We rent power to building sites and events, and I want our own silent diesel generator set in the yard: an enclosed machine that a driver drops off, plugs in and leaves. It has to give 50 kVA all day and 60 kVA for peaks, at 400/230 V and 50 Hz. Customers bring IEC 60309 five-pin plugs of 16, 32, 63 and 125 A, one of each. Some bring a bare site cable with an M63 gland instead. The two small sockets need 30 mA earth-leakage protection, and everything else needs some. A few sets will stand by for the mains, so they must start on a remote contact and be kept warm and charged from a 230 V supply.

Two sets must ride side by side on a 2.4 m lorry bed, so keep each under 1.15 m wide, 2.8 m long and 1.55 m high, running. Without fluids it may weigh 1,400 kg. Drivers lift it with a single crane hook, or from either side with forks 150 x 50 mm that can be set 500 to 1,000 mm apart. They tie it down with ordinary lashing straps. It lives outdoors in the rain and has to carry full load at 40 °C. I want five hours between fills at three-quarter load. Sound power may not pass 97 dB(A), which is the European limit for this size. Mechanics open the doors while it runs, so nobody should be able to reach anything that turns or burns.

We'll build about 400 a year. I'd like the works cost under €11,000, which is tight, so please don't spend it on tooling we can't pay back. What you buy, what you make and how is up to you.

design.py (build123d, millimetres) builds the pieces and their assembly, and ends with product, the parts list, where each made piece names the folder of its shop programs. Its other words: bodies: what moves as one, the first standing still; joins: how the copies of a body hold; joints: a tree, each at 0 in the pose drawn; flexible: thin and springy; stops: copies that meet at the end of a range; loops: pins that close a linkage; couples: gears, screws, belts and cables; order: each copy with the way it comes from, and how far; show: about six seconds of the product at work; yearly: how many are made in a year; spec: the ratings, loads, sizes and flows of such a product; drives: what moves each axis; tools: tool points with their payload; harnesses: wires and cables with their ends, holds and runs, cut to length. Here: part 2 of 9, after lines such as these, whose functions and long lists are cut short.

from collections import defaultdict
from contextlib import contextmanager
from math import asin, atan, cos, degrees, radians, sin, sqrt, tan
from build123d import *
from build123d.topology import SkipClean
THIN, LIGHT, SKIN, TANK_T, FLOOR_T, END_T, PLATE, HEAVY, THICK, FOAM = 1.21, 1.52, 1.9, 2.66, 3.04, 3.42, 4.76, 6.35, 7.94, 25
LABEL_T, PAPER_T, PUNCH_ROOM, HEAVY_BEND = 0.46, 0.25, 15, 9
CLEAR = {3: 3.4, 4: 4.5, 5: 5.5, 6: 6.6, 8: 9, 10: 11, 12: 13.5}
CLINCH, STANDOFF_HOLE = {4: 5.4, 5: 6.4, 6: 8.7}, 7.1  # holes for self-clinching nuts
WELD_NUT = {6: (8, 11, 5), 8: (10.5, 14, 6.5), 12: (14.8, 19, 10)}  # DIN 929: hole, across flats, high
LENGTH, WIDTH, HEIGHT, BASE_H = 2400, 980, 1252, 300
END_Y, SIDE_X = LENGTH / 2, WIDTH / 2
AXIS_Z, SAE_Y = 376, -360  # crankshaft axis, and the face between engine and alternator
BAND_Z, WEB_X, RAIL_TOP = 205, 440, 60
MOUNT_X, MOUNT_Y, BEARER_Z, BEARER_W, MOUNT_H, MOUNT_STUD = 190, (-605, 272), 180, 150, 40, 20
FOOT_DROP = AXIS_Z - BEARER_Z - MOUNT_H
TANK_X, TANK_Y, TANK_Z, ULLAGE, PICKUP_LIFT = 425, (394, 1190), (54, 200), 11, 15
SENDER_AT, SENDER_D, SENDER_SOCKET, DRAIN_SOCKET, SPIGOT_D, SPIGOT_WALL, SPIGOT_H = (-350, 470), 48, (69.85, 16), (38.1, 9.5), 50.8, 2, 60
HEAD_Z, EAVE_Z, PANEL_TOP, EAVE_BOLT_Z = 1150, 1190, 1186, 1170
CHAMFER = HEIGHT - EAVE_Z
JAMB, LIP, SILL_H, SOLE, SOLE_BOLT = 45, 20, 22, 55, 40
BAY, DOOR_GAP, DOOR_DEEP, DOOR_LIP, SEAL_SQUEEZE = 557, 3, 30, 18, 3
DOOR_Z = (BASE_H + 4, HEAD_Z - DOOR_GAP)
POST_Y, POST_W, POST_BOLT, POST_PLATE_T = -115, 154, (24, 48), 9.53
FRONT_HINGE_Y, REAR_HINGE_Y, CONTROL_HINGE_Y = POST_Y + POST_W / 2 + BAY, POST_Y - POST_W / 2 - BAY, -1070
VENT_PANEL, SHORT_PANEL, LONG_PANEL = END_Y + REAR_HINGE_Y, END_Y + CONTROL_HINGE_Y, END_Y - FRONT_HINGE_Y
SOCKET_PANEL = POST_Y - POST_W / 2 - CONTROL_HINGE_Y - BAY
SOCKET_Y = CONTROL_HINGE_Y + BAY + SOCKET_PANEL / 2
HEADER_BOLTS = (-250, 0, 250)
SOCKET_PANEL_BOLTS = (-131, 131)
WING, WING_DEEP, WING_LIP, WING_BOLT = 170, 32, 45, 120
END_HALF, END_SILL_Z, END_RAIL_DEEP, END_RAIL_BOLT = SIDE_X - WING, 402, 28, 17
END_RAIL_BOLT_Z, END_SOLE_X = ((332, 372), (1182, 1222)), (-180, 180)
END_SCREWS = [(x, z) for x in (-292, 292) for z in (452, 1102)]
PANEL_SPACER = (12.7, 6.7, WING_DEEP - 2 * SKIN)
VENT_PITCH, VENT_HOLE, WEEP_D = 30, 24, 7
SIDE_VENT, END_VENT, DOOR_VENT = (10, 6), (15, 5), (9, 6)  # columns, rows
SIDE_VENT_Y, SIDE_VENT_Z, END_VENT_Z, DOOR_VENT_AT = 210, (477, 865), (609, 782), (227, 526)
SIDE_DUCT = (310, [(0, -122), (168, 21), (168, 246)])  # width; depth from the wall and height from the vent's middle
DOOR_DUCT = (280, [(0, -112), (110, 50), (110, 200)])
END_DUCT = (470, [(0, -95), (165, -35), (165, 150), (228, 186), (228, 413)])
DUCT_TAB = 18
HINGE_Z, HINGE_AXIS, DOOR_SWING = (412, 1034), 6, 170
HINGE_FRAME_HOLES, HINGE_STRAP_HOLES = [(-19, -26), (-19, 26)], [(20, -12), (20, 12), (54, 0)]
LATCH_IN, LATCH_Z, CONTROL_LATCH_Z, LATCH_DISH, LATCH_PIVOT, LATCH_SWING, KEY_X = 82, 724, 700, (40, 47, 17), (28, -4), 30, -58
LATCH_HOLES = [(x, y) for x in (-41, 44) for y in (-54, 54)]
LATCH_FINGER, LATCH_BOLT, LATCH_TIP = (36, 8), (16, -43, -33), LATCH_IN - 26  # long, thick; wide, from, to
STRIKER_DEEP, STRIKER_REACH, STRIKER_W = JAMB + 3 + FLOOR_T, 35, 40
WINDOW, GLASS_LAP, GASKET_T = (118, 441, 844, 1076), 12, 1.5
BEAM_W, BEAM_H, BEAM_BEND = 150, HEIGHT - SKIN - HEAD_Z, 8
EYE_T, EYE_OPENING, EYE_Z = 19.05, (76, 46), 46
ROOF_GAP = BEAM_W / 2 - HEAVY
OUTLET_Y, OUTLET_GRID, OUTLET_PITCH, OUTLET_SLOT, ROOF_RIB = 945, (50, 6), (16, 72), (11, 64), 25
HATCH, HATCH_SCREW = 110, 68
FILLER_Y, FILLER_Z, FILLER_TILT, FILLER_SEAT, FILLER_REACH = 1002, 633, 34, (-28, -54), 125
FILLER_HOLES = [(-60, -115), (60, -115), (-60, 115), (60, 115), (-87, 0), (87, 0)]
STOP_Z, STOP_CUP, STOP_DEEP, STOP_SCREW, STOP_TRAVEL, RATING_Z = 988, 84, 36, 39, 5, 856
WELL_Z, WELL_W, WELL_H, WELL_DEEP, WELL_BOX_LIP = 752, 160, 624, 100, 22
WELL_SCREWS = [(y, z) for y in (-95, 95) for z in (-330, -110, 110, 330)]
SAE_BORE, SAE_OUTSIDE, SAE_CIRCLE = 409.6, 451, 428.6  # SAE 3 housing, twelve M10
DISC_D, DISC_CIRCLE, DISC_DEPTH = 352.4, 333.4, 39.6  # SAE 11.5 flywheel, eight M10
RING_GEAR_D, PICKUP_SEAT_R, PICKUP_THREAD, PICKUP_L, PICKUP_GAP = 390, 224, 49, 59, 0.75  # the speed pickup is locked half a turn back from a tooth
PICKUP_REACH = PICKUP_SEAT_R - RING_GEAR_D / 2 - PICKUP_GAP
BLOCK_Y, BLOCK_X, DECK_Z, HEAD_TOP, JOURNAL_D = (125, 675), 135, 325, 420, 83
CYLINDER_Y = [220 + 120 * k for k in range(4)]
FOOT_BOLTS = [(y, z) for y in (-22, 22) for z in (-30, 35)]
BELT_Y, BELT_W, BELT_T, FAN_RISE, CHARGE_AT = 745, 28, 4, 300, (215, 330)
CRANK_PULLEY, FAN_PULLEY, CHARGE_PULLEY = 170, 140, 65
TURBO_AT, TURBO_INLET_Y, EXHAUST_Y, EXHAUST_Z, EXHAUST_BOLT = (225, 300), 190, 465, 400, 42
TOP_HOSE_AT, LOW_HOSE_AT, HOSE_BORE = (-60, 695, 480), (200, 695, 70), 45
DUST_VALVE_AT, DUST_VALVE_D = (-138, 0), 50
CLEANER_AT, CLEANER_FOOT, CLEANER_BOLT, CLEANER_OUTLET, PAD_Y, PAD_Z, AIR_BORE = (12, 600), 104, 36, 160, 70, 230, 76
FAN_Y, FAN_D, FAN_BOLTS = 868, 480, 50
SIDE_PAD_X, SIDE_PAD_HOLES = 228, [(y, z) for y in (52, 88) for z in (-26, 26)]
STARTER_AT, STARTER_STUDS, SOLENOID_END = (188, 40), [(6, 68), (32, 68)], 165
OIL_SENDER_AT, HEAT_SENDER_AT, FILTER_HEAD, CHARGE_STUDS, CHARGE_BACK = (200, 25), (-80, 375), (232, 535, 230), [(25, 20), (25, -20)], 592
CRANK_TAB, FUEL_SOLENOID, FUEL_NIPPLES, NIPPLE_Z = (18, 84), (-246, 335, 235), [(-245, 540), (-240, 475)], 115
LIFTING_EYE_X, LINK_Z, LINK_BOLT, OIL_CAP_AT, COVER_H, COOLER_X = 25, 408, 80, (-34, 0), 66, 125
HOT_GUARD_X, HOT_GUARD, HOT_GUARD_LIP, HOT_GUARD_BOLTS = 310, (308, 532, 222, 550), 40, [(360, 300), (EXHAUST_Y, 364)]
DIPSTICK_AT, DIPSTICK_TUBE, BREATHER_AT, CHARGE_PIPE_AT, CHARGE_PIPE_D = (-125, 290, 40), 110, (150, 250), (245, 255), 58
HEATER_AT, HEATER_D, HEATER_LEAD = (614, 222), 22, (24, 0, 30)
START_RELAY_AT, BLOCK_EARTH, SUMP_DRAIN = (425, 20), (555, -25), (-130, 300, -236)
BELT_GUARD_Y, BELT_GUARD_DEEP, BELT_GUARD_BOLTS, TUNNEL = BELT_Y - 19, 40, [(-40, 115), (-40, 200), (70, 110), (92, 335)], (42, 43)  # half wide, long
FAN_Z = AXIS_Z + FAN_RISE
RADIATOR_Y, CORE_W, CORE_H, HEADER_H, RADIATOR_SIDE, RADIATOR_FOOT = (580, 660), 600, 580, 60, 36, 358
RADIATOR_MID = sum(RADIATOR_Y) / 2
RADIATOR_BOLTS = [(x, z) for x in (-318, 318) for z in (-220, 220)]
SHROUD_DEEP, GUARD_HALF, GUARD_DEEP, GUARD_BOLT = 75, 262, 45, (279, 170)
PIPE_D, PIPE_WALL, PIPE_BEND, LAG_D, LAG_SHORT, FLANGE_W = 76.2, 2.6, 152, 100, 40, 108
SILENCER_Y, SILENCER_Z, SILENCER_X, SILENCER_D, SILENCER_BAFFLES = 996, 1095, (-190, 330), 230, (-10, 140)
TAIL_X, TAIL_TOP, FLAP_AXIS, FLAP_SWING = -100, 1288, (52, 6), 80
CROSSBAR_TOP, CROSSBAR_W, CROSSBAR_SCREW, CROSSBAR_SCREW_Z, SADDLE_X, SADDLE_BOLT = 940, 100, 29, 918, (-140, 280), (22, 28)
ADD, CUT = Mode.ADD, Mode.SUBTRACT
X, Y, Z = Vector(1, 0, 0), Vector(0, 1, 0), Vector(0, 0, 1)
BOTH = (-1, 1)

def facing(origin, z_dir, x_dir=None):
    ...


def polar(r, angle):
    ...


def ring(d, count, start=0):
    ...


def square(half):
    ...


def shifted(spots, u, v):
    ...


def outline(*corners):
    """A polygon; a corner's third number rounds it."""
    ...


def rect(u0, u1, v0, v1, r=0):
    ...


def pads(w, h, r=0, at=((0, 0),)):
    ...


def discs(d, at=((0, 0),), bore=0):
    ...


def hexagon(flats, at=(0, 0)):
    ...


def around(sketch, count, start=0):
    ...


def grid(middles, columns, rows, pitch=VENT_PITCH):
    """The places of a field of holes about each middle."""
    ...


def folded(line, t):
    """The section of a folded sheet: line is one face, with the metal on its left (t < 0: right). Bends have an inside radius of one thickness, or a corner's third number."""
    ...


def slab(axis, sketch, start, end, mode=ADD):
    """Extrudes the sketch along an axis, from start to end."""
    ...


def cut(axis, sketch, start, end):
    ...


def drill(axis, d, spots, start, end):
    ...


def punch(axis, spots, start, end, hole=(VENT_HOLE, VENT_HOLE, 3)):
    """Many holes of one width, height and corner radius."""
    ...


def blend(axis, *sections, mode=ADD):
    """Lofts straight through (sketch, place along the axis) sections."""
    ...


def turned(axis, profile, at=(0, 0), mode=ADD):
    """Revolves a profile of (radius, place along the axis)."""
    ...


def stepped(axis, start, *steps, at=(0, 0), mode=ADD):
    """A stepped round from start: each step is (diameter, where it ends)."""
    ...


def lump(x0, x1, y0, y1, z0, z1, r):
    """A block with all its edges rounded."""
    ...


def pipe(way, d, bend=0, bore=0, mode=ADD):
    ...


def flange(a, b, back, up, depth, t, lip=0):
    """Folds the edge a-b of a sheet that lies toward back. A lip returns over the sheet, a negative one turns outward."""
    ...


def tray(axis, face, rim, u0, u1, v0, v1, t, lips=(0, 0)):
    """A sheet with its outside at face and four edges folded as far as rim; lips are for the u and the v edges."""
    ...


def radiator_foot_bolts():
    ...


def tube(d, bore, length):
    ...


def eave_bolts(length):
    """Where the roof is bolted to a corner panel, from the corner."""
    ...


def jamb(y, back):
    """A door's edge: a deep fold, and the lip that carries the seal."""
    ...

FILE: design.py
def make_socket_panel():
    half, e = SOCKET_PANEL / 2, 2 * SKIN
    with BuildPart() as p:
        slab("x", rect(e - half, half - e, BASE_H + e, PANEL_TOP), 0, SKIN)
        jamb(half, -Y)
        flange((0, -half, BASE_H + e), (0, -half, HEAD_Z), Y, X, DOOR_DEEP, SKIN)
        flange((0, e - half, BASE_H), (0, half - e, BASE_H), Z, X, SOLE, SKIN)
        cut("x", Pos(0, WELL_Z) * well_opening(), 0, SKIN)
        drill("x", CLEAR[5], shifted(WELL_SCREWS, 0, WELL_Z), 0, SKIN)
        drill("x", CLINCH[6], [(y, EAVE_BOLT_Z) for y in SOCKET_PANEL_BOLTS], 0, SKIN)
        drill("z", CLEAR[8], [(SOLE_BOLT, y) for y in SOCKET_PANEL_BOLTS], BASE_H, BASE_H + SKIN)
    return p.part


def post(doors):
    half, deep = POST_W / 2, JAMB - 2 * SKIN
    slab("z", folded([(deep, -half), (0, -half), (0, half), (deep, half)], -SKIN), BASE_H, HEAD_Z)
    for s in doors:
        jamb(s * half, Y * -s)


def make_service_post():
    with BuildPart() as p:
        post(BOTH)
    return p.part


def make_control_post():
    with BuildPart() as p:
        post([-1])
        drill("x", STOP_CUP + 1, [(0, STOP_Z)], 0, SKIN)
        drill("x", CLINCH[4], shifted(square(STOP_SCREW), 0, STOP_Z), 0, SKIN)
    return p.part


def post_bolts():
    return [(POST_BOLT[0], s * POST_BOLT[1]) for s in BOTH]


def make_post_plate():
    """Closes a post's end, and carries the lifting load into beam and rail."""
    with BuildPart() as p:
        slab("z", rect(SKIN, JAMB - 2 * SKIN, SKIN - POST_W / 2, POST_W / 2 - SKIN, SKIN), 0, POST_PLATE_T)
        drill("z", CLEAR[12], post_bolts(), 0, POST_PLATE_T)
    return p.part


def make_spreader_plate():
    """Lies under the rail's top flange, and leads the pull of a post's bolts to the flange's root."""
    with BuildPart() as p:
        slab("z", rect(2 * PLATE + 0.5, RAIL_TOP - 8, -POST_W / 2, POST_W / 2, 4), -THICK, 0)
        drill("z", WELD_NUT[12][0], post_bolts(), -THICK, 0)
    return p.part


def make_rating_plate():
    with BuildPart() as p:
        slab("x", pads(142, 140, 3), -LABEL_T, 0)
    return p.part


def make_lifting_beam():
    """Hung by its eye, the full set weighs 13 kN and bends the channel to about 100 MPa."""
    half, edge = BEAM_W / 2, SIDE_X - 0.3
    with BuildPart() as p:
        slab("x", folded([(-half, BEAM_H), (-half, 0, BEAM_BEND), (half, 0, BEAM_BEND), (half, BEAM_H)], HEAVY), -edge, edge)
        for s in BOTH:
            cut("y", outline((s * edge, BEAM_H - CHAMFER + 1), (s * edge, BEAM_H), (s * (edge - CHAMFER + 1), BEAM_H)), -half, half)
        drill("z", CLEAR[12], [(s * (SIDE_X - POST_BOLT[0]), k * POST_BOLT[1]) for s in BOTH for k in BOTH], 0, HEAVY)
    return p.part


def make_lifting_eye():
    """Welded across the middle of the beam, below the roof; its sniped corners let the rain through."""
    snipe = BEAM_BEND + 4
    half = [(ROOF_GAP - snipe, HEAVY), (ROOF_GAP, HEAVY + snipe), (ROOF_GAP, BEAM_H)]
    with BuildPart() as p:
        slab("x", outline(*half, *[(-y, z) for y, z in reversed(half)]), -EYE_T / 2, EYE_T / 2)
        with BuildSketch(Plane.YZ):
            with Locations((0, EYE_Z)):
                SlotOverall(*EYE_OPENING)
        extrude(amount=EYE_T, both=True, mode=CUT)
    return p.part


def make_door_header():
    with BuildPart() as p:
        slab("y", folded([(0, PANEL_TOP), (0, HEAD_Z), (JAMB - SKIN, HEAD_Z), (JAMB - SKIN, HEAD_Z - LIP)], SKIN), 0.5 - BAY / 2, BAY / 2 - 0.5)
        drill("x", CLINCH[6], [(y, EAVE_BOLT_Z) for y in HEADER_BOLTS], 0, SKIN)
    return p.part


def make_door_sill():
    with BuildPart() as p:
        slab("x", rect(0.5 - BAY / 2, BAY / 2 - 0.5, BASE_H, BASE_H + SILL_H), JAMB - SKIN, JAMB)
    return p.part


def make_door_seal():
    """Push-on bulb seal round the opening's lip; the shut door squeezes it by a fifth."""
    def opening(inset, r=0):
        return rect(LIP + inset - BAY / 2, BAY / 2 - LIP - inset, BASE_H + SILL_H + inset, HEAD_Z - LIP - inset, r)
    with BuildPart() as p:
        slab("x", opening(-11, 24), DOOR_DEEP - SEAL_SQUEEZE, JAMB + 3)
        cut("x", opening(4, 20), 0, JAMB + 3)
        fillet(p.faces().sort_by(Axis.X)[0].edges(), 5)
        cut("x", opening(-20) - opening(0), JAMB - SKIN, JAMB)
    return p.part


def roof_bolts(side, rear):
    """Where the eave is bolted to panels, and where to door headers, along y."""
    if not rear:
        return [END_Y - y for y in eave_bolts(LONG_PANEL)], [FRONT_HINGE_Y - BAY / 2 + y for y in HEADER_BOLTS]
    if side < 0:
        return [y - END_Y for y in eave_bolts(VENT_PANEL)], [REAR_HINGE_Y + BAY / 2 + y for y in HEADER_BOLTS]
    return [y - END_Y for y in eave_bolts(SHORT_PANEL)] + [SOCKET_Y + y for y in SOCKET_PANEL_BOLTS], [CONTROL_HINGE_Y + BAY / 2 + y for y in HEADER_BOLTS]


def roof(start, end):
    edge = SIDE_X + SKIN
    slab("y", folded([(-edge, HEAD_Z), (-edge, EAVE_Z), (CHAMFER - edge, HEIGHT), (edge - CHAMFER, HEIGHT), (edge, EAVE_Z), (edge, HEAD_Z)], -SKIN), start, end)
    for s in BOTH:
        drill("x", CLEAR[6], [(y, EAVE_BOLT_Z) for row in roof_bolts(s, start < POST_Y) for y in row], s * SIDE_X, s * edge)


def make_rear_roof():
    with BuildPart() as p:
        roof(-END_Y, POST_Y - ROOF_GAP)
    return p.part


def make_front_roof():
    with BuildPart() as p:
        roof(POST_Y + ROOF_GAP, END_Y)
        drill("z", PIPE_D + 14, [(TAIL_X, SILENCER_Y)], HEIGHT - SKIN, HEIGHT)
        cut("z", pads(HATCH, HATCH, 15, [(0, RADIATOR_MID)]), HEIGHT - SKIN, HEIGHT)
        drill("z", CLINCH[5], shifted(square(HATCH_SCREW), 0, RADIATOR_MID), HEIGHT - SKIN, HEIGHT)
        slots = [(at.position.X, OUTLET_Y + at.position.Y) for at in GridLocations(*OUTLET_PITCH, *OUTLET_GRID).local_locations]
        outlet = [(x, y) for x, y in slots if abs(x - TAIL_X) > 58 or abs(y - SILENCER_Y) > 82]
        punch("z", outlet, HEIGHT - SKIN, HEIGHT, (*OUTLET_SLOT, 0))  # hot air outlet, too narrow for a finger
    return p.part


def make_roof_rib():
    """Three carry the outlet's bars from chamfer to chamfer."""
    half = SIDE_X - CHAMFER - 3
    with BuildPart() as p:
        slab("y", rect(-half, half, -ROOF_RIB, 0), -FLOOR_T / 2, FLOOR_T / 2)
    return p.part


def make_coolant_hatch():
    with BuildPart() as p:
        slab("z", pads(2 * HATCH_SCREW + 24, 2 * HATCH_SCREW + 24, 12), 0, SKIN)
        drill("z", CLEAR[5], square(HATCH_SCREW), 0, SKIN)
    return p.part


def make_top_end_rail():
    with BuildPart() as p:
        tray("y", 0, END_RAIL_DEEP, -END_HALF, END_HALF, HEAD_Z + 2, HEIGHT - SKIN, SKIN)
        drill("x", CLEAR[6], [(END_RAIL_BOLT, z) for z in END_RAIL_BOLT_Z[1]], -END_HALF, END_HALF)
    return p.part


def make_bottom_end_rail():
    with BuildPart() as p:
        tray("y", 0, END_RAIL_DEEP, -END_HALF, END_HALF, BASE_H, END_SILL_Z, SKIN)
        slab("z", rect(2 * SKIN - END_HALF, END_HALF - 2 * SKIN, END_RAIL_DEEP, SOLE), BASE_H, BASE_H + SKIN)
        drill("x", CLEAR[6], [(END_RAIL_BOLT, z) for z in END_RAIL_BOLT_Z[0]], -END_HALF, END_HALF)
        drill("z", CLEAR[8], [(x, SOLE_BOLT) for x in END_SOLE_X], BASE_H, BASE_H + SKIN)
    return p.part


def make_end_panel():
    with BuildPart() as p:
        tray("y", 0, WING_DEEP - SKIN, 2 - END_HALF, END_HALF - 2, END_SILL_Z + 3, HEAD_Z, SKIN)
        drill("y", CLEAR[6], END_SCREWS, 0, SKIN)
        punch("y", grid([(0, z) for z in END_VENT_Z], *END_VENT), 0, SKIN)
    return p.part


def make_cup_washer():
    with BuildPart() as p:
        turned("z", [(3.3, 0), (18, 0), (18, 2), (12, 5.5, 6), (6, 5.5), (6, 3), (3.3, 3)])
    return p.part


def make_panel_spacer():
    return tube(*PANEL_SPACER)


def duct(width, line):
    """A sound trap behind a vent: a sloping floor, a back, and two cheeks with weld tabs. It opens upward; x = 0 is the wall."""
    half, e, (deep, knee), (_, top) = width / 2, 2 * LIGHT, line[-2], line[-1]
    start = Vector(*line[0]) + (Vector(*line[1]) - Vector(*line[0])).normalized() * e
    with BuildPart() as p:
        slab("y", folded([(start.X, start.Y), *line[1:]], LIGHT), e - half, half - e)
        for s in BOTH:
            slab("y", outline((e, line[0][1]), *[(x - e, z) for x, z in line[1:]], (e, top)), s * half, s * (half - LIGHT))
            flange((deep, s * half, knee + e), (deep, s * half, top), Y * -s, -X, 2 * e, LIGHT)
            flange((0, s * (half - LIGHT), line[0][1] + 2 * e), (0, s * (half - LIGHT), top), X, Y * s, DUCT_TAB, LIGHT)
    return p.part


def make_side_duct():
    return duct(*SIDE_DUCT)


def make_door_duct():
    return duct(*DOOR_DUCT)


def make_end_duct():
    return duct(*END_DUCT)


def door(latch_z):
    """A lipped tray; y runs from the hinge's seam."""
    tray("x", 0, DOOR_DEEP, DOOR_GAP, BAY - DOOR_GAP, *DOOR_Z, SKIN, (DOOR_LIP, DOOR_LIP))
    cut("x", pads(2 * LATCH_DISH[0] + 2, 2 * LATCH_DISH[1] + 2, 9, [(BAY - LATCH_IN, latch_z)]), 0, SKIN)
    drill("x", 22, [(BAY - LATCH_IN + KEY_X, latch_z)], 0, SKIN)
    drill("x", CLINCH[4], shifted(LATCH_HOLES, BAY - LATCH_IN, latch_z), 0, SKIN)
    drill("x", CLINCH[5], [s for z in HINGE_Z for s in shifted(HINGE_STRAP_HOLES, 0, z)], 0, SKIN)


def make_door_corner():
    """Welded into the gap that a door's lip leaves for the punch, so that the seal bears all round."""
    half = (DOOR_DEEP + PUNCH_ROOM - DOOR_LIP) / 2
    with BuildPart() as p:
        slab("y", folded([(-DOOR_LIP, 0), (0, 0), (0, DOOR_LIP - SKIN)], SKIN), -half, half)
    return p.part


def make_vent_door():
    with BuildPart() as p:
        door(LATCH_Z)
        punch("x", grid([DOOR_VENT_AT], *DOOR_VENT), 0, SKIN)
    return p.part


def make_plain_door():
    with BuildPart() as p:
        door(LATCH_Z)
        mirror(about=Plane.XZ, mode=Mode.REPLACE)
    return p.part


def make_window_door():
    with BuildPart() as p:
        door(CONTROL_LATCH_Z)
        cut("x", rect(*WINDOW, 14), 0, SKIN)
        mirror(about=Plane.XZ, mode=Mode.REPLACE)
    return p.part


def pane(lap):
    return pads(WINDOW[1] - WINDOW[0] + 2 * lap, WINDOW[3] - WINDOW[2] + 2 * lap, 14)


def make_window_gasket():
    with BuildPart() as p:
        slab("x", pane(GLASS_LAP), 0, GASKET_T)
        cut("x", pane(0), 0, GASKET_T)
    return p.part


def make_window_glass():
    with BuildPart() as p:
        slab("x", pane(GLASS_LAP), 0, 4)
    return p.part


# ---- Linings

def lining(shape, *openings, axis="x"):
    with BuildPart() as p:
        slab(axis, shape, 0, FOAM)
        for opening in openings:
            cut(axis, opening, 0, FOAM)
    return p.part


def wall_patch(length):
    return rect(SKIN + FOAM + 1, length - 30, BASE_H + 40, HEAD_Z)


def door_patch(hand):
    return rect(hand * 64, hand * (BAY - DOOR_GAP - DOOR_LIP - 2), DOOR_Z[0] + DOOR_LIP + 2, DOOR_Z[1] - DOOR_LIP - 2)


def latch_patch(hand, z):
    return rect(hand * (BAY - LATCH_IN - 74), hand * BAY, z - 64, z + 64)


def crossbar_patch(hand):
    return rect(hand * (END_Y - SILENCER_Y - 130), hand * (END_Y - SILENCER_Y + 130), CROSSBAR_TOP - 55, HEAD_Z)


def make_plain_panel_lining():
    return lining(wall_patch(LONG_PANEL).mirror(Plane.YZ), crossbar_patch(-1))


def make_filler_panel_lining():
    return lining(wall_patch(LONG_PANEL), crossbar_patch(1), pads(196, 252, 8, [(END_Y - FILLER_Y, FILLER_Z)]))


def make_wing_lining():
    near, far, low, top = 12, WING - 15, BASE_H + 40, HEIGHT - 7
    return lining(outline((near, low), (far, low), (far, top), (near + top - EAVE_Z, top), (near, EAVE_Z)), axis="y")


def make_post_lining():
    return lining(rect(-70, 70, BASE_H + 90, STOP_Z - 60))


def make_plain_door_lining():
    return lining(door_patch(-1), latch_patch(-1, LATCH_Z))


def make_vent_door_lining():
    return lining(door_patch(1), latch_patch(1, LATCH_Z), rect(0, BAY, BASE_H, DOOR_VENT_AT[1] + DOOR_DUCT[1][-1][1] + 1))


def make_window_door_lining():
    return lining(door_patch(-1), latch_patch(-1, CONTROL_LATCH_Z), rect(-BAY, 0, WINDOW[2] - GLASS_LAP - 3, HEAD_Z))


def end_patch(top):
    return rect(8 - END_HALF, END_HALF - 8, END_SILL_Z + 9, top) - discs(PANEL_SPACER[0] + 9, END_SCREWS)


def make_end_panel_lining():
    half, ((_, low), *_, (_, high)) = END_DUCT[0] / 2 + DUCT_TAB, END_DUCT[1]
    return lining(end_patch(HEAD_Z - 6), Pos(0, END_VENT_Z[0]) * rect(-half, half, low - 1, high + 1))


def make_outlet_panel_lining():
    """Ends below the hot silencer."""
    columns, rows = END_VENT
    return lining(end_patch(CROSSBAR_TOP - 20), pads(columns * VENT_PITCH, rows * VENT_PITCH, 3, [(0, z) for z in END_VENT_Z]))


def make_end_rail_lining():
    return lining(rect(-270, 270, -38, 38))


def duct_lining(width, low, high):
    return lining(rect(10 - width / 2, width / 2 - 10, low + 14, high - 14))


def make_side_duct_lining():
    return duct_lining(SIDE_DUCT[0], SIDE_DUCT[1][1][1], SIDE_DUCT[1][2][1])


def make_door_duct_lining():
    return duct_lining(DOOR_DUCT[0], DOOR_DUCT[1][1][1], DOOR_DUCT[1][2][1])


def make_lower_end_duct_lining():
    return duct_lining(END_DUCT[0], END_DUCT[1][1][1], END_DUCT[1][2][1] + 12)


def make_upper_end_duct_lining():
    return duct_lining(END_DUCT[0], END_DUCT[1][3][1] + 20, END_DUCT[1][4][1])


def make_end_duct_step_lining():
    return duct_lining(END_DUCT[0], -60, 8)


def make_rear_roof_lining():
    half = SIDE_X - CHAMFER - 3
    return lining(rect(-half, half, WING_DEEP + 3 - END_Y, POST_Y - POST_W / 2 - 5), axis="z")


def make_front_roof_lining():
    half = SIDE_X - CHAMFER - 3
    return lining(rect(-half, half, POST_Y + POST_W / 2 + 5, RADIATOR_Y[1] + 65), pads(2 * HATCH_SCREW + 16, 2 * HATCH_SCREW + 16, 8, [(0, RADIATOR_MID)]), axis="z")


# ---- Door hardware: z points out of the wall, x toward the door's free edge

def make_hinge_leaf():
    with BuildPart() as p:
        slab("z", outline((-30, -38, 7), (0, -38), (0, 38), (-30, 38, 7)), 0, 2.5)
        slab("y", discs(2 * HINGE_AXIS, [(0, HINGE_AXIS)]), -38, 38)
        cut("z", rect(-6.3, 7, -23.2, 23.2), 0, 2 * HINGE_AXIS)
        slab("y", discs(6, [(0, HINGE_AXIS)]), -40, 40)
        # the heel that the open strap stops on
        slab("y", rect(-11, -6.3, 0, 14) - Pos(0, HINGE_AXIS) * Rot(0, 0, DOOR_SWING) * rect(0, 20, -12, 2.5 - HINGE_AXIS), -20, 20)
        drill("z", CLEAR[5], HINGE_FRAME_HOLES, 0, 2.5)
    return p.part


def make_hinge_strap():
    with BuildPart() as p:
        slab("z", outline((0, -23), (32, -23, 40), (80, 0, 7), (32, 23, 40), (0, 23)), 0, 2.5)
        slab("y", discs(2 * HINGE_AXIS - 0.4, [(0, HINGE_AXIS)]), -23, 23)
        drill("y", 6.1, [(0, HINGE_AXIS)], -23, 23)
        drill("z", CLEAR[5], HINGE_STRAP_HOLES, 0, 2.5)
    return p.part


def make_latch_dish():
    (u, v, deep), (px, pz), (wide, low, high) = LATCH_DISH, LATCH_PIVOT, LATCH_BOLT
    with BuildPart() as p:
        slab("z", outline((55, -64, 12), (55, 64, 12), (-48, 64, 14), (-84, 0, 22), (-48, -64, 14)), 0, 4)
        chamfer(p.edges().group_by(Axis.Z)[-1], 2.5)
        slab("z", pads(2 * u, 2 * v, 8), -deep, 0)
        cut("z", pads(2 * u - 4, 2 * v - 4, 6), 2 - deep, 4)
        slab("z", discs(20, [(KEY_X, 0)]), -deep, 9)
        slab("y", discs(5, [LATCH_PIVOT]), 1 - v, v - 1)
        slab("x", rect(-wide / 2 - 2, wide / 2 + 2, low - 2, -deep), 9 - u, px - 18)  # case of the bolt and its spring
        cut("x", rect(-wide / 2 - 0.1, wide / 2 + 0.1, low - 0.1, high + 0.1), 11 - u, px)
        cut("x", rect(-wide / 2 - 0.1, wide / 2 + 0.1, high, -deep), px - 24, px)
        reach = (deep + pz) * tan(radians(LATCH_SWING)) + 4 / cos(radians(LATCH_SWING))
        cut("z", rect(px - reach, px + 4, -4.2, 4.2), -deep, 2 - deep)  # the slot's ends stop the paddle's finger
        drill("z", CLEAR[4], LATCH_HOLES, 0, 4)
    return p.part


def make_latch_paddle():
    (px, pz), (long, thick), root = LATCH_PIVOT, LATCH_FINGER, -LATCH_DISH[2] - 5
    with BuildPart() as p:
        slab("z", rect(-24, px + 4, -40, 40, 4), 0.5, 3.5)
        slab("y", discs(6, [(-21, 1.5)]), -36, 36)
        cut("z", discs(26, [(4, 0)], 18), 2.5, 3.5)
        slab("y", discs(11, [LATCH_PIVOT]), -36, 36)
        slab("y", outline((px - 4, pz), (px - 4, root), (px - 1, pz - long), (px + 1, pz - long), (px + 4, root), (px + 4, pz)), -thick / 2, thick / 2)
        slab("y", discs(thick, [(px, pz - long)]), -thick / 2, thick / 2)
        drill("y", 5.1, [LATCH_PIVOT], -36, 36)
    return p.part


def make_latch_bolt():
    """Cranked to reach behind the striker, clear of the seal; the bevel lets the door slam."""
    (wide, low, high), crank, face, eye, bevel = LATCH_BOLT, LATCH_DISH[0] - 1, -STRIKER_DEEP, LATCH_FINGER[1] + 0.2, 13
    with BuildPart() as p:
        slab("y", outline((-10, high), (-10, low), (crank - 8, low), (crank - 8, face - bevel, 4), (LATCH_TIP - bevel, face - bevel), (LATCH_TIP, face), (crank, face), (crank, high, 2)), -wide / 2, wide / 2)
        cut("z", pads(eye, eye, at=[(LATCH_PIVOT[0], 0)]), low - 2, high)
    return p.part


def make_latch_striker():
    """Welded inside the jamb, and reaches round behind the seal; placed like the latch."""
    root, front = LATCH_IN + SKIN, FLOOR_T - STRIKER_DEEP
    with BuildPart() as p:
        slab("y", folded([(root, -LIP), (root, front), (LATCH_IN - STRIKER_REACH, front)], FLOOR_T), -STRIKER_W / 2, STRIKER_W / 2)
    return p.part


def make_key_cap():
    with BuildPart() as p:
        turned("z", [(10, 4), (17, 4), (16, 15, 4), (0, 15), (0, 9), (10, 9)])
    return p.part


# ---- Fuel filler: z points out of the wall, y up

def filler_seat():
    """The middle of the pocket's sloping floor."""
    return Pos(0, *FILLER_SEAT) * Rot(-FILLER_TILT, 0, 0)


def make_filler_pocket():
    def room(wall):
        (v, w), slope, back = FILLER_SEAT, tan(radians(FILLER_TILT)), -112 - wall
        w -= wall / cos(radians(FILLER_TILT))
        low = -103 - wall
        return outline((low, 4), (low, w + (v - low) * slope), (v + (w - back) / slope, back), (-low, back), (-low, 4))
    with BuildPart() as p:
        add(slab("x", room(3), -78, 78, Mode.PRIVATE) & slab("z", pads(156, 212, 9), -120, 4, Mode.PRIVATE))
        slab("z", outline((-90, -125, 18), (90, -125, 18), (99, 0, 200), (90, 125, 18), (-90, 125, 18), (-99, 0, 200)), 0, 4)
        add(slab("x", room(0), -75, 75, Mode.PRIVATE) & slab("z", pads(150, 206, 6), -120, 4, Mode.PRIVATE), mode=CUT)
        extrude(filler_seat() * Pos(0, 0, -1) * discs(66), -15)
        extrude(filler_seat() * discs(56), 16, both=True, mode=CUT)
        extrude(filler_seat() * pads(18, 18, 2, [(0, -62)]), -1.5, mode=CUT)  # knock-out for a drain
        drill("z", CLEAR[5], FILLER_HOLES, 0, 4)
    return p.part


def make_filler_neck():
    with BuildPart() as p:
        stepped("z", -75, (SPIGOT_D, -16), (56, 0), (66, 4))
        drill("z", 44, [(0, 0)], -75, 4)
    return p.part


def make_fuel_cap():
    with BuildPart() as p:
        turned("z", [(0, -10), (22, -10), (22, 4), (33, 4), (33, 20, 6), (12, 24), (0, 24)])
        drill("z", 8, ring(71, 12), 4, 24)
        slab("z", pads(24, 14, 5), 22, 27)
    return p.part


def filler_way():
    """From the tank's spigot up and out to the neck; x = 0 is the spigot."""
    out = Vector(cos(radians(FILLER_TILT)), 0, sin(radians(FILLER_TILT)))
    knee = Vector(0, 0, FILLER_Z + FILLER_SEAT[0] - FILLER_REACH * out.Z)
    return [Vector(0, 0, TANK_Z[1] + 20), knee, knee + out * (FILLER_REACH - 38)]


def make_filler_hose():
    with BuildPart() as p:
        pipe(filler_way(), SPIGOT_D + 10, 80, SPIGOT_D)
    return p.part


# ================================================================ Engine: 3.9 litres, four cylinders, turbocharged, bought as one unit

def engine_foot_bolts():
    return shifted(FOOT_BOLTS, MOUNT_Y[1] - SAE_Y, 0)


def dipstick_seat():
    return facing(DIPSTICK_AT, Z - X, Y) * Pos(0, 0, DIPSTICK_TUBE)


def make_engine_block():
    """Crankcase, cylinders, head, gear case, water pump and thermostat."""
    rear, front = BLOCK_Y
    with BuildPart() as p:
        half = [(BLOCK_X, -60, 0), (BLOCK_X, 85, 30), (95, 150, 30), (95, DECK_Z, 0)]
        slab("y", outline(*half, *[(-x, z, r) for x, z, r in reversed(half)]), rear, front)
        slab("z", pads(208, 70, 30, [(0, y) for y in CYLINDER_Y]), 110, DECK_Z - 15)  # water jackets
        slab("z", pads(2 * BLOCK_X + 14, 14, 5, [(0, y - 60) for y in CYLINDER_Y]), -60, -20)  # main bearing webs
        slab("z", rect(-105, 105, rear + 10, front - 10, 14), DECK_Z, HEAD_TOP)
        slab("y", outline((-110, -70, 30), (110, -70, 30), (110, 120, 40), (-60, 255, 40), (-228, 255, 55), (-228, 110, 55)), front, front + 40)
        stepped("y", front - 20, (130, front + 44), (40, BELT_Y + 14), at=(0, FAN_RISE))
        x, y, z = TOP_HOSE_AT
        lump(x - 36, x + 36, front - 30, y + 30, DECK_Z + 40, z - 45, 12)
        slab("z", discs(HOSE_BORE, [(x, y)], HOSE_BORE - 8), z - 50, z)
        x, y, z = LOW_HOSE_AT
        pipe([(30, y, FAN_RISE - 25), (x, y, 190), (x, y, z)], HOSE_BORE, 45)
        drill("z", HOSE_BORE - 8, [(x, y)], z, z + 50)
        slab("x", rect(front - 70, front - 20, 285, 315), 90, CHARGE_AT[0] - 72)  # carries the charging alternator
        slab("x", rect(480, 640, 190, 265, 12), 90, COOLER_X)  # oil cooler and filter head
        drill("x", HEATER_D, [HEATER_AT], COOLER_X - 66, COOLER_X)
        x, y, z = FILTER_HEAD
        slab("z", rect(110, x, y - 45, y + 45, 30), z - 15, z + 15)
        drill("x", 8, [(y, z)], x - 16, x)
        drill("x", 10, [OIL_SENDER_AT], -BLOCK_X, 14 - BLOCK_X)
        drill("y", 14, [HEAT_SENDER_AT], rear + 10, rear + 45)
        extrude(dipstick_seat() * discs(12, bore=7), -DIPSTICK_TUBE)
        slab("y", discs(20, BELT_GUARD_BOLTS), front - 15, BELT_GUARD_Y)  # bosses for the belt guard
        drill("y", 8, BELT_GUARD_BOLTS, BELT_GUARD_Y - 18, BELT_GUARD_Y)
        drill("x", 8, [START_RELAY_AT, BLOCK_EARTH], BLOCK_X - 18, BLOCK_X)
        drill("y", JOURNAL_D + 0.1, [(0, 0)], rear, front + 40)
        for s in BOTH:
            drill("x", 12, engine_foot_bolts(), s * BLOCK_X, s * (BLOCK_X - 26))
    return p.part


def make_flywheel_housing():
    outer, front = SAE_OUTSIDE / 2, BLOCK_Y[0]
    with BuildPart() as p:
        turned("y", [(SAE_BORE / 2, 0), (outer, 0), (outer, 30, 3), (214, 34, 3), (212, front, 22), (55, front), (55, front - 14), (SAE_BORE / 2 - 4, front - 14, 10), (SAE_BORE / 2, 20)])
        slab("y", around(rect(208, outer - 2, -7, 7, 3), 12, 15), 28, front - 26)
        for s in BOTH:
            slab("x", rect(36, 104, -44, 44, 8), s * 208, s * SIDE_PAD_X)  # side mounting pads
            drill("x", 8, SIDE_PAD_HOLES, s * (SIDE_PAD_X - 16), s * SIDE_PAD_X)
            turned("y", [(0, 55), (28, 55, 26), (28, front), (0, front)], polar(200, 90 + s * 62))  # starter pockets
        slab("z", rect(-60, 60, PAD_Y - 32, PAD_Y + 32, 8), 200, PAD_Z)
        drill("y", SAE_BORE - 12, [(0, 0)], 0, front - 22)
        drill("y", 10, ring(SAE_CIRCLE, 12, 15), 0, 24)
        drill("z", 8, [(s * CLEANER_BOLT, PAD_Y) for s in BOTH], PAD_Z - 18, PAD_Z)
        with Locations(pickup_seat()):
            Cylinder(18, 14, align=(Align.CENTER, Align.CENTER, Align.MAX))
            Cylinder(8, 30, align=(Align.CENTER, Align.CENTER, Align.MAX), mode=CUT)
    return p.part


def pickup_seat():
    x, z = polar(1, 136)
    return facing((PICKUP_SEAT_R * x, 86, PICKUP_SEAT_R * z), (x, 0, z))


def make_speed_pickup():
    with BuildPart() as p:
        stepped("z", -PICKUP_REACH, (16, PICKUP_THREAD - PICKUP_REACH), (10, PICKUP_L - PICKUP_REACH))
        slab("z", hexagon(24), 0, 7)
    return p.part

def make_oil_pressure_sender():
    with BuildPart() as p:
        turned("z", [(0, -10), (5, -10), (5, 12), (22, 12, 5), (22, 48, 3), (6, 48), (6, 52), (0, 52)])
        slab("z", hexagon(17), 0, 12)
    return p.part


def make_coolant_sender():
    with BuildPart() as p:
        stepped("z", -29, (9, -12), (14, 0), (12, 16))
        slab("z", hexagon(19), 0, 9)
    return p.part


def pulley(d):
    """A flanged pulley for the ribbed belt."""
    edge = BELT_W / 2 + 0.5
    stepped("y", BELT_Y - edge - 3, (d + 8, BELT_Y - edge), (d, BELT_Y + edge), (d + 8, BELT_Y + edge + 3))


def make_crankshaft():
    """The engine's output: flywheel with ring gear, shaft and belt pulley."""
    with BuildPart() as p:
        stepped("y", 30, (376, 76), (RING_GEAR_D, 96), (108, BLOCK_Y[0] - 0.2), (JOURNAL_D, BLOCK_Y[1] + 40.2), (108, BELT_Y))
        pulley(CRANK_PULLEY)
        stepped("y", 30, (DISC_D, DISC_DEPTH), (220, 58), mode=CUT)
        drill("y", 10, ring(DISC_CIRCLE, 8), DISC_DEPTH, DISC_DEPTH + 22)
    return p.part


def make_oil_sump():
    rear, front = BLOCK_Y
    with BuildPart() as p:
        slab("x", outline((rear + 18, -64), (rear + 32, -270, 30), (470, -270, 30), (530, -150, 30), (front - 22, -150, 30), (front - 14, -64)), -118, 118)
        fillet([e for f in p.faces().filter_by(Axis.X) for e in f.edges() if e.center().Z < -65], 16)
        slab("z", rect(-BLOCK_X, BLOCK_X, rear + 2, front, 12), -66, -60)
        slab("z", discs(11, [(s * 127, y) for s in BOTH for y in range(rear + 25, front, 72)]), -72, -66)
        slab("x", hexagon(22, SUMP_DRAIN[1:]), SUMP_DRAIN[0], -118)  # union for the sump pump's hose
    return p.part


def make_rocker_cover():
    with BuildPart() as p:
        blend("z", (rect(-72, 98, -54, 54, 18), 0), (rect(-66, 92, -48, 48, 18), COVER_H))
        fillet(p.edges().group_by(Axis.Z)[-1], 12)
        slab("z", hexagon(15, (13, 0)), COVER_H, COVER_H + 8)
    return p.part


def make_oil_filler_cap():
    with BuildPart() as p:
        turned("z", [(0, 0), (19, 0), (19, 10), (27, 10), (27, 26, 3), (0, 26)])
        drill("z", 12, ring(61, 8), 10, 26)
    return p.part


def make_dipstick():
    with BuildPart() as p:
        stepped("z", -80, (7, 0), (15, 5), (6, 14))
        slab("y", discs(34, [(0, 28)], 22), -3.5, 3.5)
    return p.part


def make_breather_hose():
    """Leads the crankcase's fumes down to the drip tray."""
    y, z = BREATHER_AT
    with BuildPart() as p:
        pipe([(-95, y, z), (-BLOCK_X - 20, y, z), (-BLOCK_X - 20, y, -200)], 22, 35, 16)
    return p.part


def make_engine_lifting_eye():
    """One on each end of the head; y = 0 is the head's face, z = 0 its top."""
    with BuildPart() as p:
        slab("y", outline((-30, -45, 6), (30, -45, 6), (30, 72, 29), (-30, 72, 29)), 0, 8)
        drill("y", 32, [(0, 42)], 0, 8)
        for s in BOTH:
            slab("y", hexagon(16, (s * 16, -26)), 8, 14)
    return p.part


def make_tension_link():
    """The charging alternator swings out along its slot to tighten the belt; y = 0 is the head's face, z = 0 the bolts."""
    with BuildPart() as p:
        slab("y", rect(LINK_BOLT - 14, CHARGE_AT[0] + 36, -11, 11, 10), 0, 6)
        cut("y", pads(56, 9, 4, [(CHARGE_AT[0], 0)]), 0, 6)
        for x in (LINK_BOLT, CHARGE_AT[0]):
            stepped("y", 0, (8, 6), (18, 7.5), at=(x, 0))
            slab("y", hexagon(13, (x, 0)), 7.5, 13)
    return p.part


def make_coolant_heater():
    """Its element stands in the water jacket behind the oil cooler; the lead leaves the thermostat's cap toward +x."""
    with BuildPart() as p:
        turned("z", [(0, -62), (7, -62, 5), (7, -14), (HEATER_D / 2, -14), (HEATER_D / 2, 12), (17, 12), (17, 44, 4), (0, 44)])
        slab("z", hexagon(32), 0, 12)
        slab("x", discs(12, [(0, HEATER_LEAD[2])]), 0, HEATER_LEAD[0])
    return p.part


def make_turbocharger():
    """Exhaust manifold, turbine, bearing housing, compressor and outlet elbow."""
    x, z = TURBO_AT
    with BuildPart() as p:
        slab("x", pads(62, 48, 12, [(y, 380) for y in CYLINDER_Y[:3]] + [(CYLINDER_Y[3] - 30, 380)]), 105, 125)
        lump(114, 160, CYLINDER_Y[0] - 36, CYLINDER_Y[3] + 6, 352, 408, 18)
        slab("x", rect(335, 385, 335, 392, 12), 140, x - 10)
        turned("y", [(0, TURBO_INLET_Y), (AIR_BORE / 2, TURBO_INLET_Y), (AIR_BORE / 2, 230), (76, 230, 22), (76, 280, 22), (34, 280), (34, 328), (68, 328, 24), (68, 392, 24), (0, 392)], TURBO_AT)
        pipe([(x, 385, z), (x, EXHAUST_Y, z), (x, EXHAUST_Y, EXHAUST_Z - 8)], 78, 55)
        slab("z", pads(108, 108, 12, [(x, EXHAUST_Y)]), EXHAUST_Z - 14, EXHAUST_Z)
        drill("z", 68, [(x, EXHAUST_Y)], EXHAUST_Z - 40, EXHAUST_Z)
        drill("y", AIR_BORE - 10, [TURBO_AT], TURBO_INLET_Y, TURBO_INLET_Y + 50)
        drill("z", 8, shifted(square(EXHAUST_BOLT), x, EXHAUST_Y), EXHAUST_Z - 14, EXHAUST_Z)
        slab("z", discs(CHARGE_PIPE_D, [CHARGE_PIPE_AT]), z + 20, z + 100)
        slab("x", discs(18, HOT_GUARD_BOLTS), x + 36, HOT_GUARD_X)
        drill("x", 8, HOT_GUARD_BOLTS, HOT_GUARD_X - 16, HOT_GUARD_X)
        pipe([(x - 20, 304, z), (140, 304, z), (140, 520, z), (140, 520, FILTER_HEAD[2] + 15)], 8, 20)  # oil feed
        pipe([(x, 294, z - 20), (x, 294, 215), (130, 294, 195), (95, 294, 195)], 18, 28)  # oil drain
    return p.part


def make_turbine_guard():
    """Keeps hands off turbine and elbow, and stays cool by its slots; x = 0 is its seat."""
    rear, front, low, high = HOT_GUARD
    slots = [((rear + front) / 2 + k * 50, z) for k in (-1.5, -0.5, 0.5, 1.5) for z in range(low + 14, high - 8, 16)]
    with BuildPart() as p:
        slab("z", folded([(-HOT_GUARD_LIP, rear), (0, rear), (0, front), (-HOT_GUARD_LIP, front)], -LIGHT), low, high)
        drill("x", CLEAR[8], HOT_GUARD_BOLTS, 0, LIGHT)
        punch("x", [(y, z) for y, z in slots if all(abs(y - u) > 32 or abs(z - v) > 20 for u, v in HOT_GUARD_BOLTS)], 0, LIGHT, (42, 8, 0))
    return p.part


def make_charge_hose():
    """Joins compressor and crossover pipe, with a clip at each end."""
    with BuildPart() as p:
        slab("z", discs(CHARGE_PIPE_D + 10), -22, 22)
        for s in BOTH:
            add(Pos(0, 0, s * 13) * Rot(0, 0, 180) * hose_clip(CHARGE_PIPE_D + 10))
        drill("z", CHARGE_PIPE_D, [(0, 0)], -22, 22)
    return p.part


def make_aftercooler():
    """The crossover pipe from the compressor, and the water-cooled inlet manifold."""
    x, y = CHARGE_PIPE_AT
    with BuildPart() as p:
        slab("x", rect(170, 630, 345, 405, 14), -120, -105)
        lump(-192, -112, 165, 635, 338, 440, 18)
        pipe([(x, y, TURBO_AT[1] + 100), (x, y, 535), (-152, y, 535), (-152, y, 430)], CHARGE_PIPE_D, 70)
        pipe([(-165, 625, 362), (-165, 658, 362), (-165, 658, 300), (-95, 658, 300)], 16, 20)  # coolant from the block
        pipe([(-152, 625, 408), (-152, 685, 408), (TOP_HOSE_AT[0] - 36, 685, 408)], 16, 20)  # and on to the thermostat
    return p.part


def make_injection_pump():
    """In-line pump with governor, fuel solenoid, lift pump, filter head, four pipes and injectors."""
    with BuildPart() as p:
        lump(-222, -138, 430, 640, 130, 275, 10)
        slab("y", discs(96, [(-176, 185)]), 630, BLOCK_Y[1])
        lump(-228, -134, 330, 440, 120, 262, 22)
        slab("y", discs(44, [FUEL_SOLENOID[::2]]), FUEL_SOLENOID[1], 440)
        feed, spill = FUEL_NIPPLES
        slab("x", discs(50, [(feed[1], 165)]), -262, -215)
        slab("z", discs(10, [feed]), NIPPLE_Z, 150)
        pipe([(-215, spill[1], 250), (*spill, 250), (*spill, NIPPLE_Z)], 10, 12)
        slab("z", rect(-190, -114, 184, 270, 20), 316, 338)  # filter head
        pipe([(-250, 555, 170), (-250, 615, 170), (-250, 615, 327), (-175, 615, 327), (-175, 255, 327)], 8, 16)
        pipe([(-150, 255, 327), (-150, 455, 327), (-150, 455, 270)], 8, 16)
        pipe([(-88, CYLINDER_Y[0] - 30, 448), (-88, 603, 448), (-200, 603, 448), (-200, 603, 270)], 5, 10)  # leak-off
        for k, y in enumerate(CYLINDER_Y):
            start, out = 480 + 36 * k, -232 + 8 * k
            slab("z", discs(18, [(-196, start)]), 270, 284)
            pipe([(-196, start, 280), (-196, start, 298 + 8 * k), (out, start - 12, 298 + 8 * k), (out, y - 30, 298 + 8 * k), (out, y - 30, 462), (-88, y - 30, 462)], 6, 9)
            slab("z", discs(20, [(-88, y - 30)]), HEAD_TOP, 472)
    return p.part


def canister(d, length):
    with BuildPart() as p:
        turned("z", [(0, 0), (d / 2 + 1.5, 0), (d / 2 + 1.5, -8), (d / 2, -8), (d / 2, -length, 12), (0, -length)])
    return p.part


def make_oil_filter():
    return canister(93, 140)


def make_fuel_filter():
    return canister(76, 160)


def make_starter_motor():
    with BuildPart() as p:
        stepped("y", 0, (84, 40), (102, 200), (88, 235))
        stepped("y", 25, (56, 150), (46, SOLENOID_END), at=(18, 68))
        slab("y", discs(8, STARTER_STUDS), SOLENOID_END, SOLENOID_END + 20)
    return p.part


def make_charging_alternator():
    with BuildPart() as p:
        turned("y", [(0, CHARGE_BACK), (58, CHARGE_BACK, 12), (58, 620), (66, 620), (66, 722, 16), (8.5, 722), (8.5, BELT_Y + 14), (0, BELT_Y + 14)])
        cut("y", around(rect(60, 70, -4, 4), 18), 668, 704)
        slab("x", rect(BLOCK_Y[1] - 70, BLOCK_Y[1] - 20, -45, -15), -72, -30)
        slab("y", rect(-12, 12, 50, LINK_Z - CHARGE_AT[1] + 12, 10), BLOCK_Y[1] - 24, BLOCK_Y[1] - 10)
        slab("y", discs(6, CHARGE_STUDS), CHARGE_BACK - 14, CHARGE_BACK)
    return p.part


def make_charging_pulley():
    with BuildPart() as p:
        pulley(CHARGE_PULLEY)
        slab("y", discs(34), 722.2, BELT_Y)
        drill("y", 17.1, [(0, 0)], 720, BELT_Y + 14.2)
    return p.part


def make_fan_pulley():
    with BuildPart() as p:
        pulley(FAN_PULLEY)
        stepped("y", BLOCK_Y[1] + 44.2, (72, FAN_Y), (25, FAN_Y + 6))
        drill("y", 40.1, [(0, 0)], BLOCK_Y[1], BELT_Y + 14.2)
        drill("y", 8, ring(FAN_BOLTS, 4), FAN_Y - 20, FAN_Y)
    return p.part


def make_fan_belt():
    def loop(grow):
        wheels = [(Vector(0, 0), CRANK_PULLEY / 2 + grow), (Vector(*CHARGE_AT), CHARGE_PULLEY / 2 + grow), (Vector(0, FAN_RISE), FAN_PULLEY / 2 + grow)]
        spans = []
        for (a, ra), (b, rb) in zip(wheels, wheels[1:] + wheels[:1]):
            way, lean = (b - a).normalized(), (ra - rb) / (b - a).length
            out = way * lean + way.cross(Z) * sqrt(1 - lean ** 2)
            spans.append((a + out * ra, b + out * rb))
        with BuildSketch(mode=Mode.PRIVATE) as s:
            with BuildLine():
                for (a, b), (c, _) in zip(spans, spans[1:] + spans[:1]):
                    Line(a, b)
                    TangentArc(b, c, tangent=b - a)
            make_face()
        return s.sketch
    with BuildPart() as p:
        slab("y", loop(BELT_T), -BELT_W / 2, BELT_W / 2)
        cut("y", loop(0), -BELT_W / 2, BELT_W / 2)
    return p.part


def make_engine_fan():
    with BuildPart() as p:
        turned("y", [(12.55, 0), (68, 0), (68, -16), (76, -16), (76, 22), (68, 22), (68, 6), (12.55, 6)])
        blade = blend("z", (Pos(0, 3) * Rot(0, 0, 35) * pads(50, 5, 2), 69), (Pos(0, 3) * Rot(0, 0, 24) * pads(112, 3, 1.2), FAN_D / 2 - 6), mode=Mode.PRIVATE)
        add([Rot(0, 360 * k / 7, 0) * blade for k in range(7)])
        drill("y", CLEAR[8], ring(FAN_BOLTS, 4), 0, 6)
    return p.part


def make_engine_foot():
    """x = 0 is the block's side, z = 0 the crankshaft's height."""
    with BuildPart() as p:
        slab("y", folded([(0, 55), (0, -FOOT_DROP, 10), (MOUNT_X - BLOCK_X + 36, -FOOT_DROP)], THICK), -42, 42)
        drill("x", CLEAR[12], FOOT_BOLTS, 0, THICK)
        drill("z", CLEAR[12], [(MOUNT_X - BLOCK_X, 0)], -FOOT_DROP, THICK - FOOT_DROP)
    return p.part


def make_air_cleaner():
    """Lies across the set: dished end cap, dust valve below, inlet on top, outlet at +x."""
    with BuildPart() as p:
        turned("x", [(0, -152), (44, -152, 4), (48, -167, 3), (94, -167, 8), (94, -112), (98, -112), (98, -100), (90, -100), (90, 120, 14), (AIR_BORE / 2, 120), (AIR_BORE / 2, CLEANER_OUTLET), (0, CLEANER_OUTLET)])
        drill("x", AIR_BORE - 8, [(0, 0)], -90, CLEANER_OUTLET)
        slab("x", discs(188), -22, 22)
        slab("z", pads(2 * CLEANER_BOLT + 28, 50, 8), -CLEANER_FOOT, -70)
        drill("z", 8, [(s * CLEANER_BOLT, 0) for s in BOTH], -CLEANER_FOOT, 16 - CLEANER_FOOT)
        slab("z", discs(AIR_BORE, [(70, 0)]), 60, 125)
        drill("z", AIR_BORE - 16, [(70, 0)], 0, 125)
        stepped("z", -80, (DUST_VALVE_D, -97), (DUST_VALVE_D - 8, -112), at=DUST_VALVE_AT)
    return p.part


def make_dust_valve():
    """Suction holds its rubber lips shut; at rest they let the dust fall. z = 0 is the cleaner's axis."""
    r = DUST_VALVE_D / 2
    with BuildPart() as p:
        turned("z", [(0, -112), (r - 4, -112), (r - 4, -97), (r, -97), (r, -142, 18), (0, -150)])
        slab("y", outline((1 - r, -125), (7 - r, -168, 6), (r - 7, -168, 6), (r - 1, -125)), -4, 4)
    return p.part


def make_cleaner_bracket():
    top, web = CLEANER_AT[1] - CLEANER_FOOT, BLOCK_Y[0] - 8
    with BuildPart() as p:
        slab("x", folded([(PAD_Y - 22, PAD_Z), (web, PAD_Z, HEAVY_BEND), (web, top, HEAVY_BEND), (CLEANER_AT[0] - 28, top)], HEAVY), -56, 56)
        drill("z", CLEAR[8], [(s * CLEANER_BOLT, PAD_Y) for s in BOTH], PAD_Z, PAD_Z + HEAVY)
        drill("z", CLEAR[8], [(s * CLEANER_BOLT, CLEANER_AT[0]) for s in BOTH], top - HEAVY, top)
    return p.part


def air_way():
    (x, z), (y, top) = TURBO_AT, CLEANER_AT
    return [(x, TURBO_INLET_Y + 32, z), (x, y, z), (x, y, top), (CLEANER_OUTLET - 32, y, top)]


def water_way(stub, way):
    """From an engine stub that points up or down, to the radiator tank on that side."""
    x, y, z = stub
    level = FAN_RISE + way * (CORE_H + HEADER_H) / 2
    return [(x, y, z - way * 26), (x, y, level), (x, RADIATOR_Y[0] - SAE_Y - 5, level)]


def hose(way, bore, bend):
    with BuildPart() as p:
        pipe(way, bore + 10, bend, bore)
    return p.part


def make_air_hose():
    return hose(air_way(), AIR_BORE, 60)


def make_top_hose():
    return hose(water_way(TOP_HOSE_AT, 1), HOSE_BORE, 70)


def make_bottom_hose():
    return hose(water_way(LOW_HOSE_AT, -1), HOSE_BORE, 70)


def hose_clip(d):
    with BuildPart() as p:
        slab("z", discs(d + 2), -6, 6)
        slab("x", discs(10, [(d / 2 + 5.5, 0)]), -10, 10)
        slab("x", hexagon(8, (d / 2 + 5.5, 0)), 10, 17)
        drill("z", d, [(0, 0)], -6, 6)
    return p.part


def make_air_hose_clip():
    return hose_clip(AIR_BORE + 10)


def make_water_hose_clip():
    return hose_clip(HOSE_BORE + 10)


def make_filler_hose_clip():
    return hose_clip(SPIGOT_D + 10)


def make_dust_valve_clip():
    return hose_clip(DUST_VALVE_D)


# ================================================================ Cooling: z = 0 is the fan's axis

def make_radiator():
    """y = 0 is the face toward the engine."""
    deep, half, top, foot = RADIATOR_Y[1] - RADIATOR_Y[0], CORE_W / 2, CORE_H / 2, BASE_H - FAN_Z
    with BuildPart() as p:
        slab("y", pads(CORE_W, CORE_H), 8, deep - 8)
        for s, stub in zip(BOTH, (LOW_HOSE_AT, TOP_HOSE_AT)):
            slab("x", outline((0, s * top), (deep, s * top), (deep, s * (top + HEADER_H), 6), (0, s * (top + HEADER_H), 6)), -half, half)
            slab("x", rect(0, deep, foot, top + HEADER_H), s * half, s * (half + RADIATOR_SIDE))
            slab("x", rect(0, deep, foot, foot + 5), s * half, s * (RADIATOR_FOOT + 18))
            slab("y", discs(HOSE_BORE, [(stub[0], s * (top + HEADER_H / 2))], HOSE_BORE - 4), -42, 0)
        stepped("z", top + HEADER_H, (42, top + HEADER_H + 24), (62, top + HEADER_H + 36), at=(0, deep / 2))  # pressure cap
        neck, cock = top + HEADER_H + 12, (50 - half, -top - HEADER_H + 18)
        pipe([(-15, deep / 2, neck), (-half - RADIATOR_SIDE - 3, deep / 2, neck), (-half - RADIATOR_SIDE - 3, deep / 2, foot + 60)], 8, 12)  # overflow
        stepped("y", 0, (16, -14), (8, -22), at=cock)  # drain cock
        slab("y", pads(28, 6, 2, [cock]), -32, -22)
        drill("y", 8, RADIATOR_BOLTS, 0, 20)
        drill("y", 8, RADIATOR_BOLTS, deep - 20, deep)
        drill("z", CLEAR[8], shifted(radiator_foot_bolts(), 0, deep / 2), foot, foot + 5)
        punch("y", grid([(0, 0)], 49, 1, 12), 8, deep - 8, (7, CORE_H - 6, 0))  # air ways between the tubes
    return p.part


def guard_bolts():
    return [(s * GUARD_BOLT[0], k * GUARD_BOLT[1]) for s in BOTH for k in BOTH]
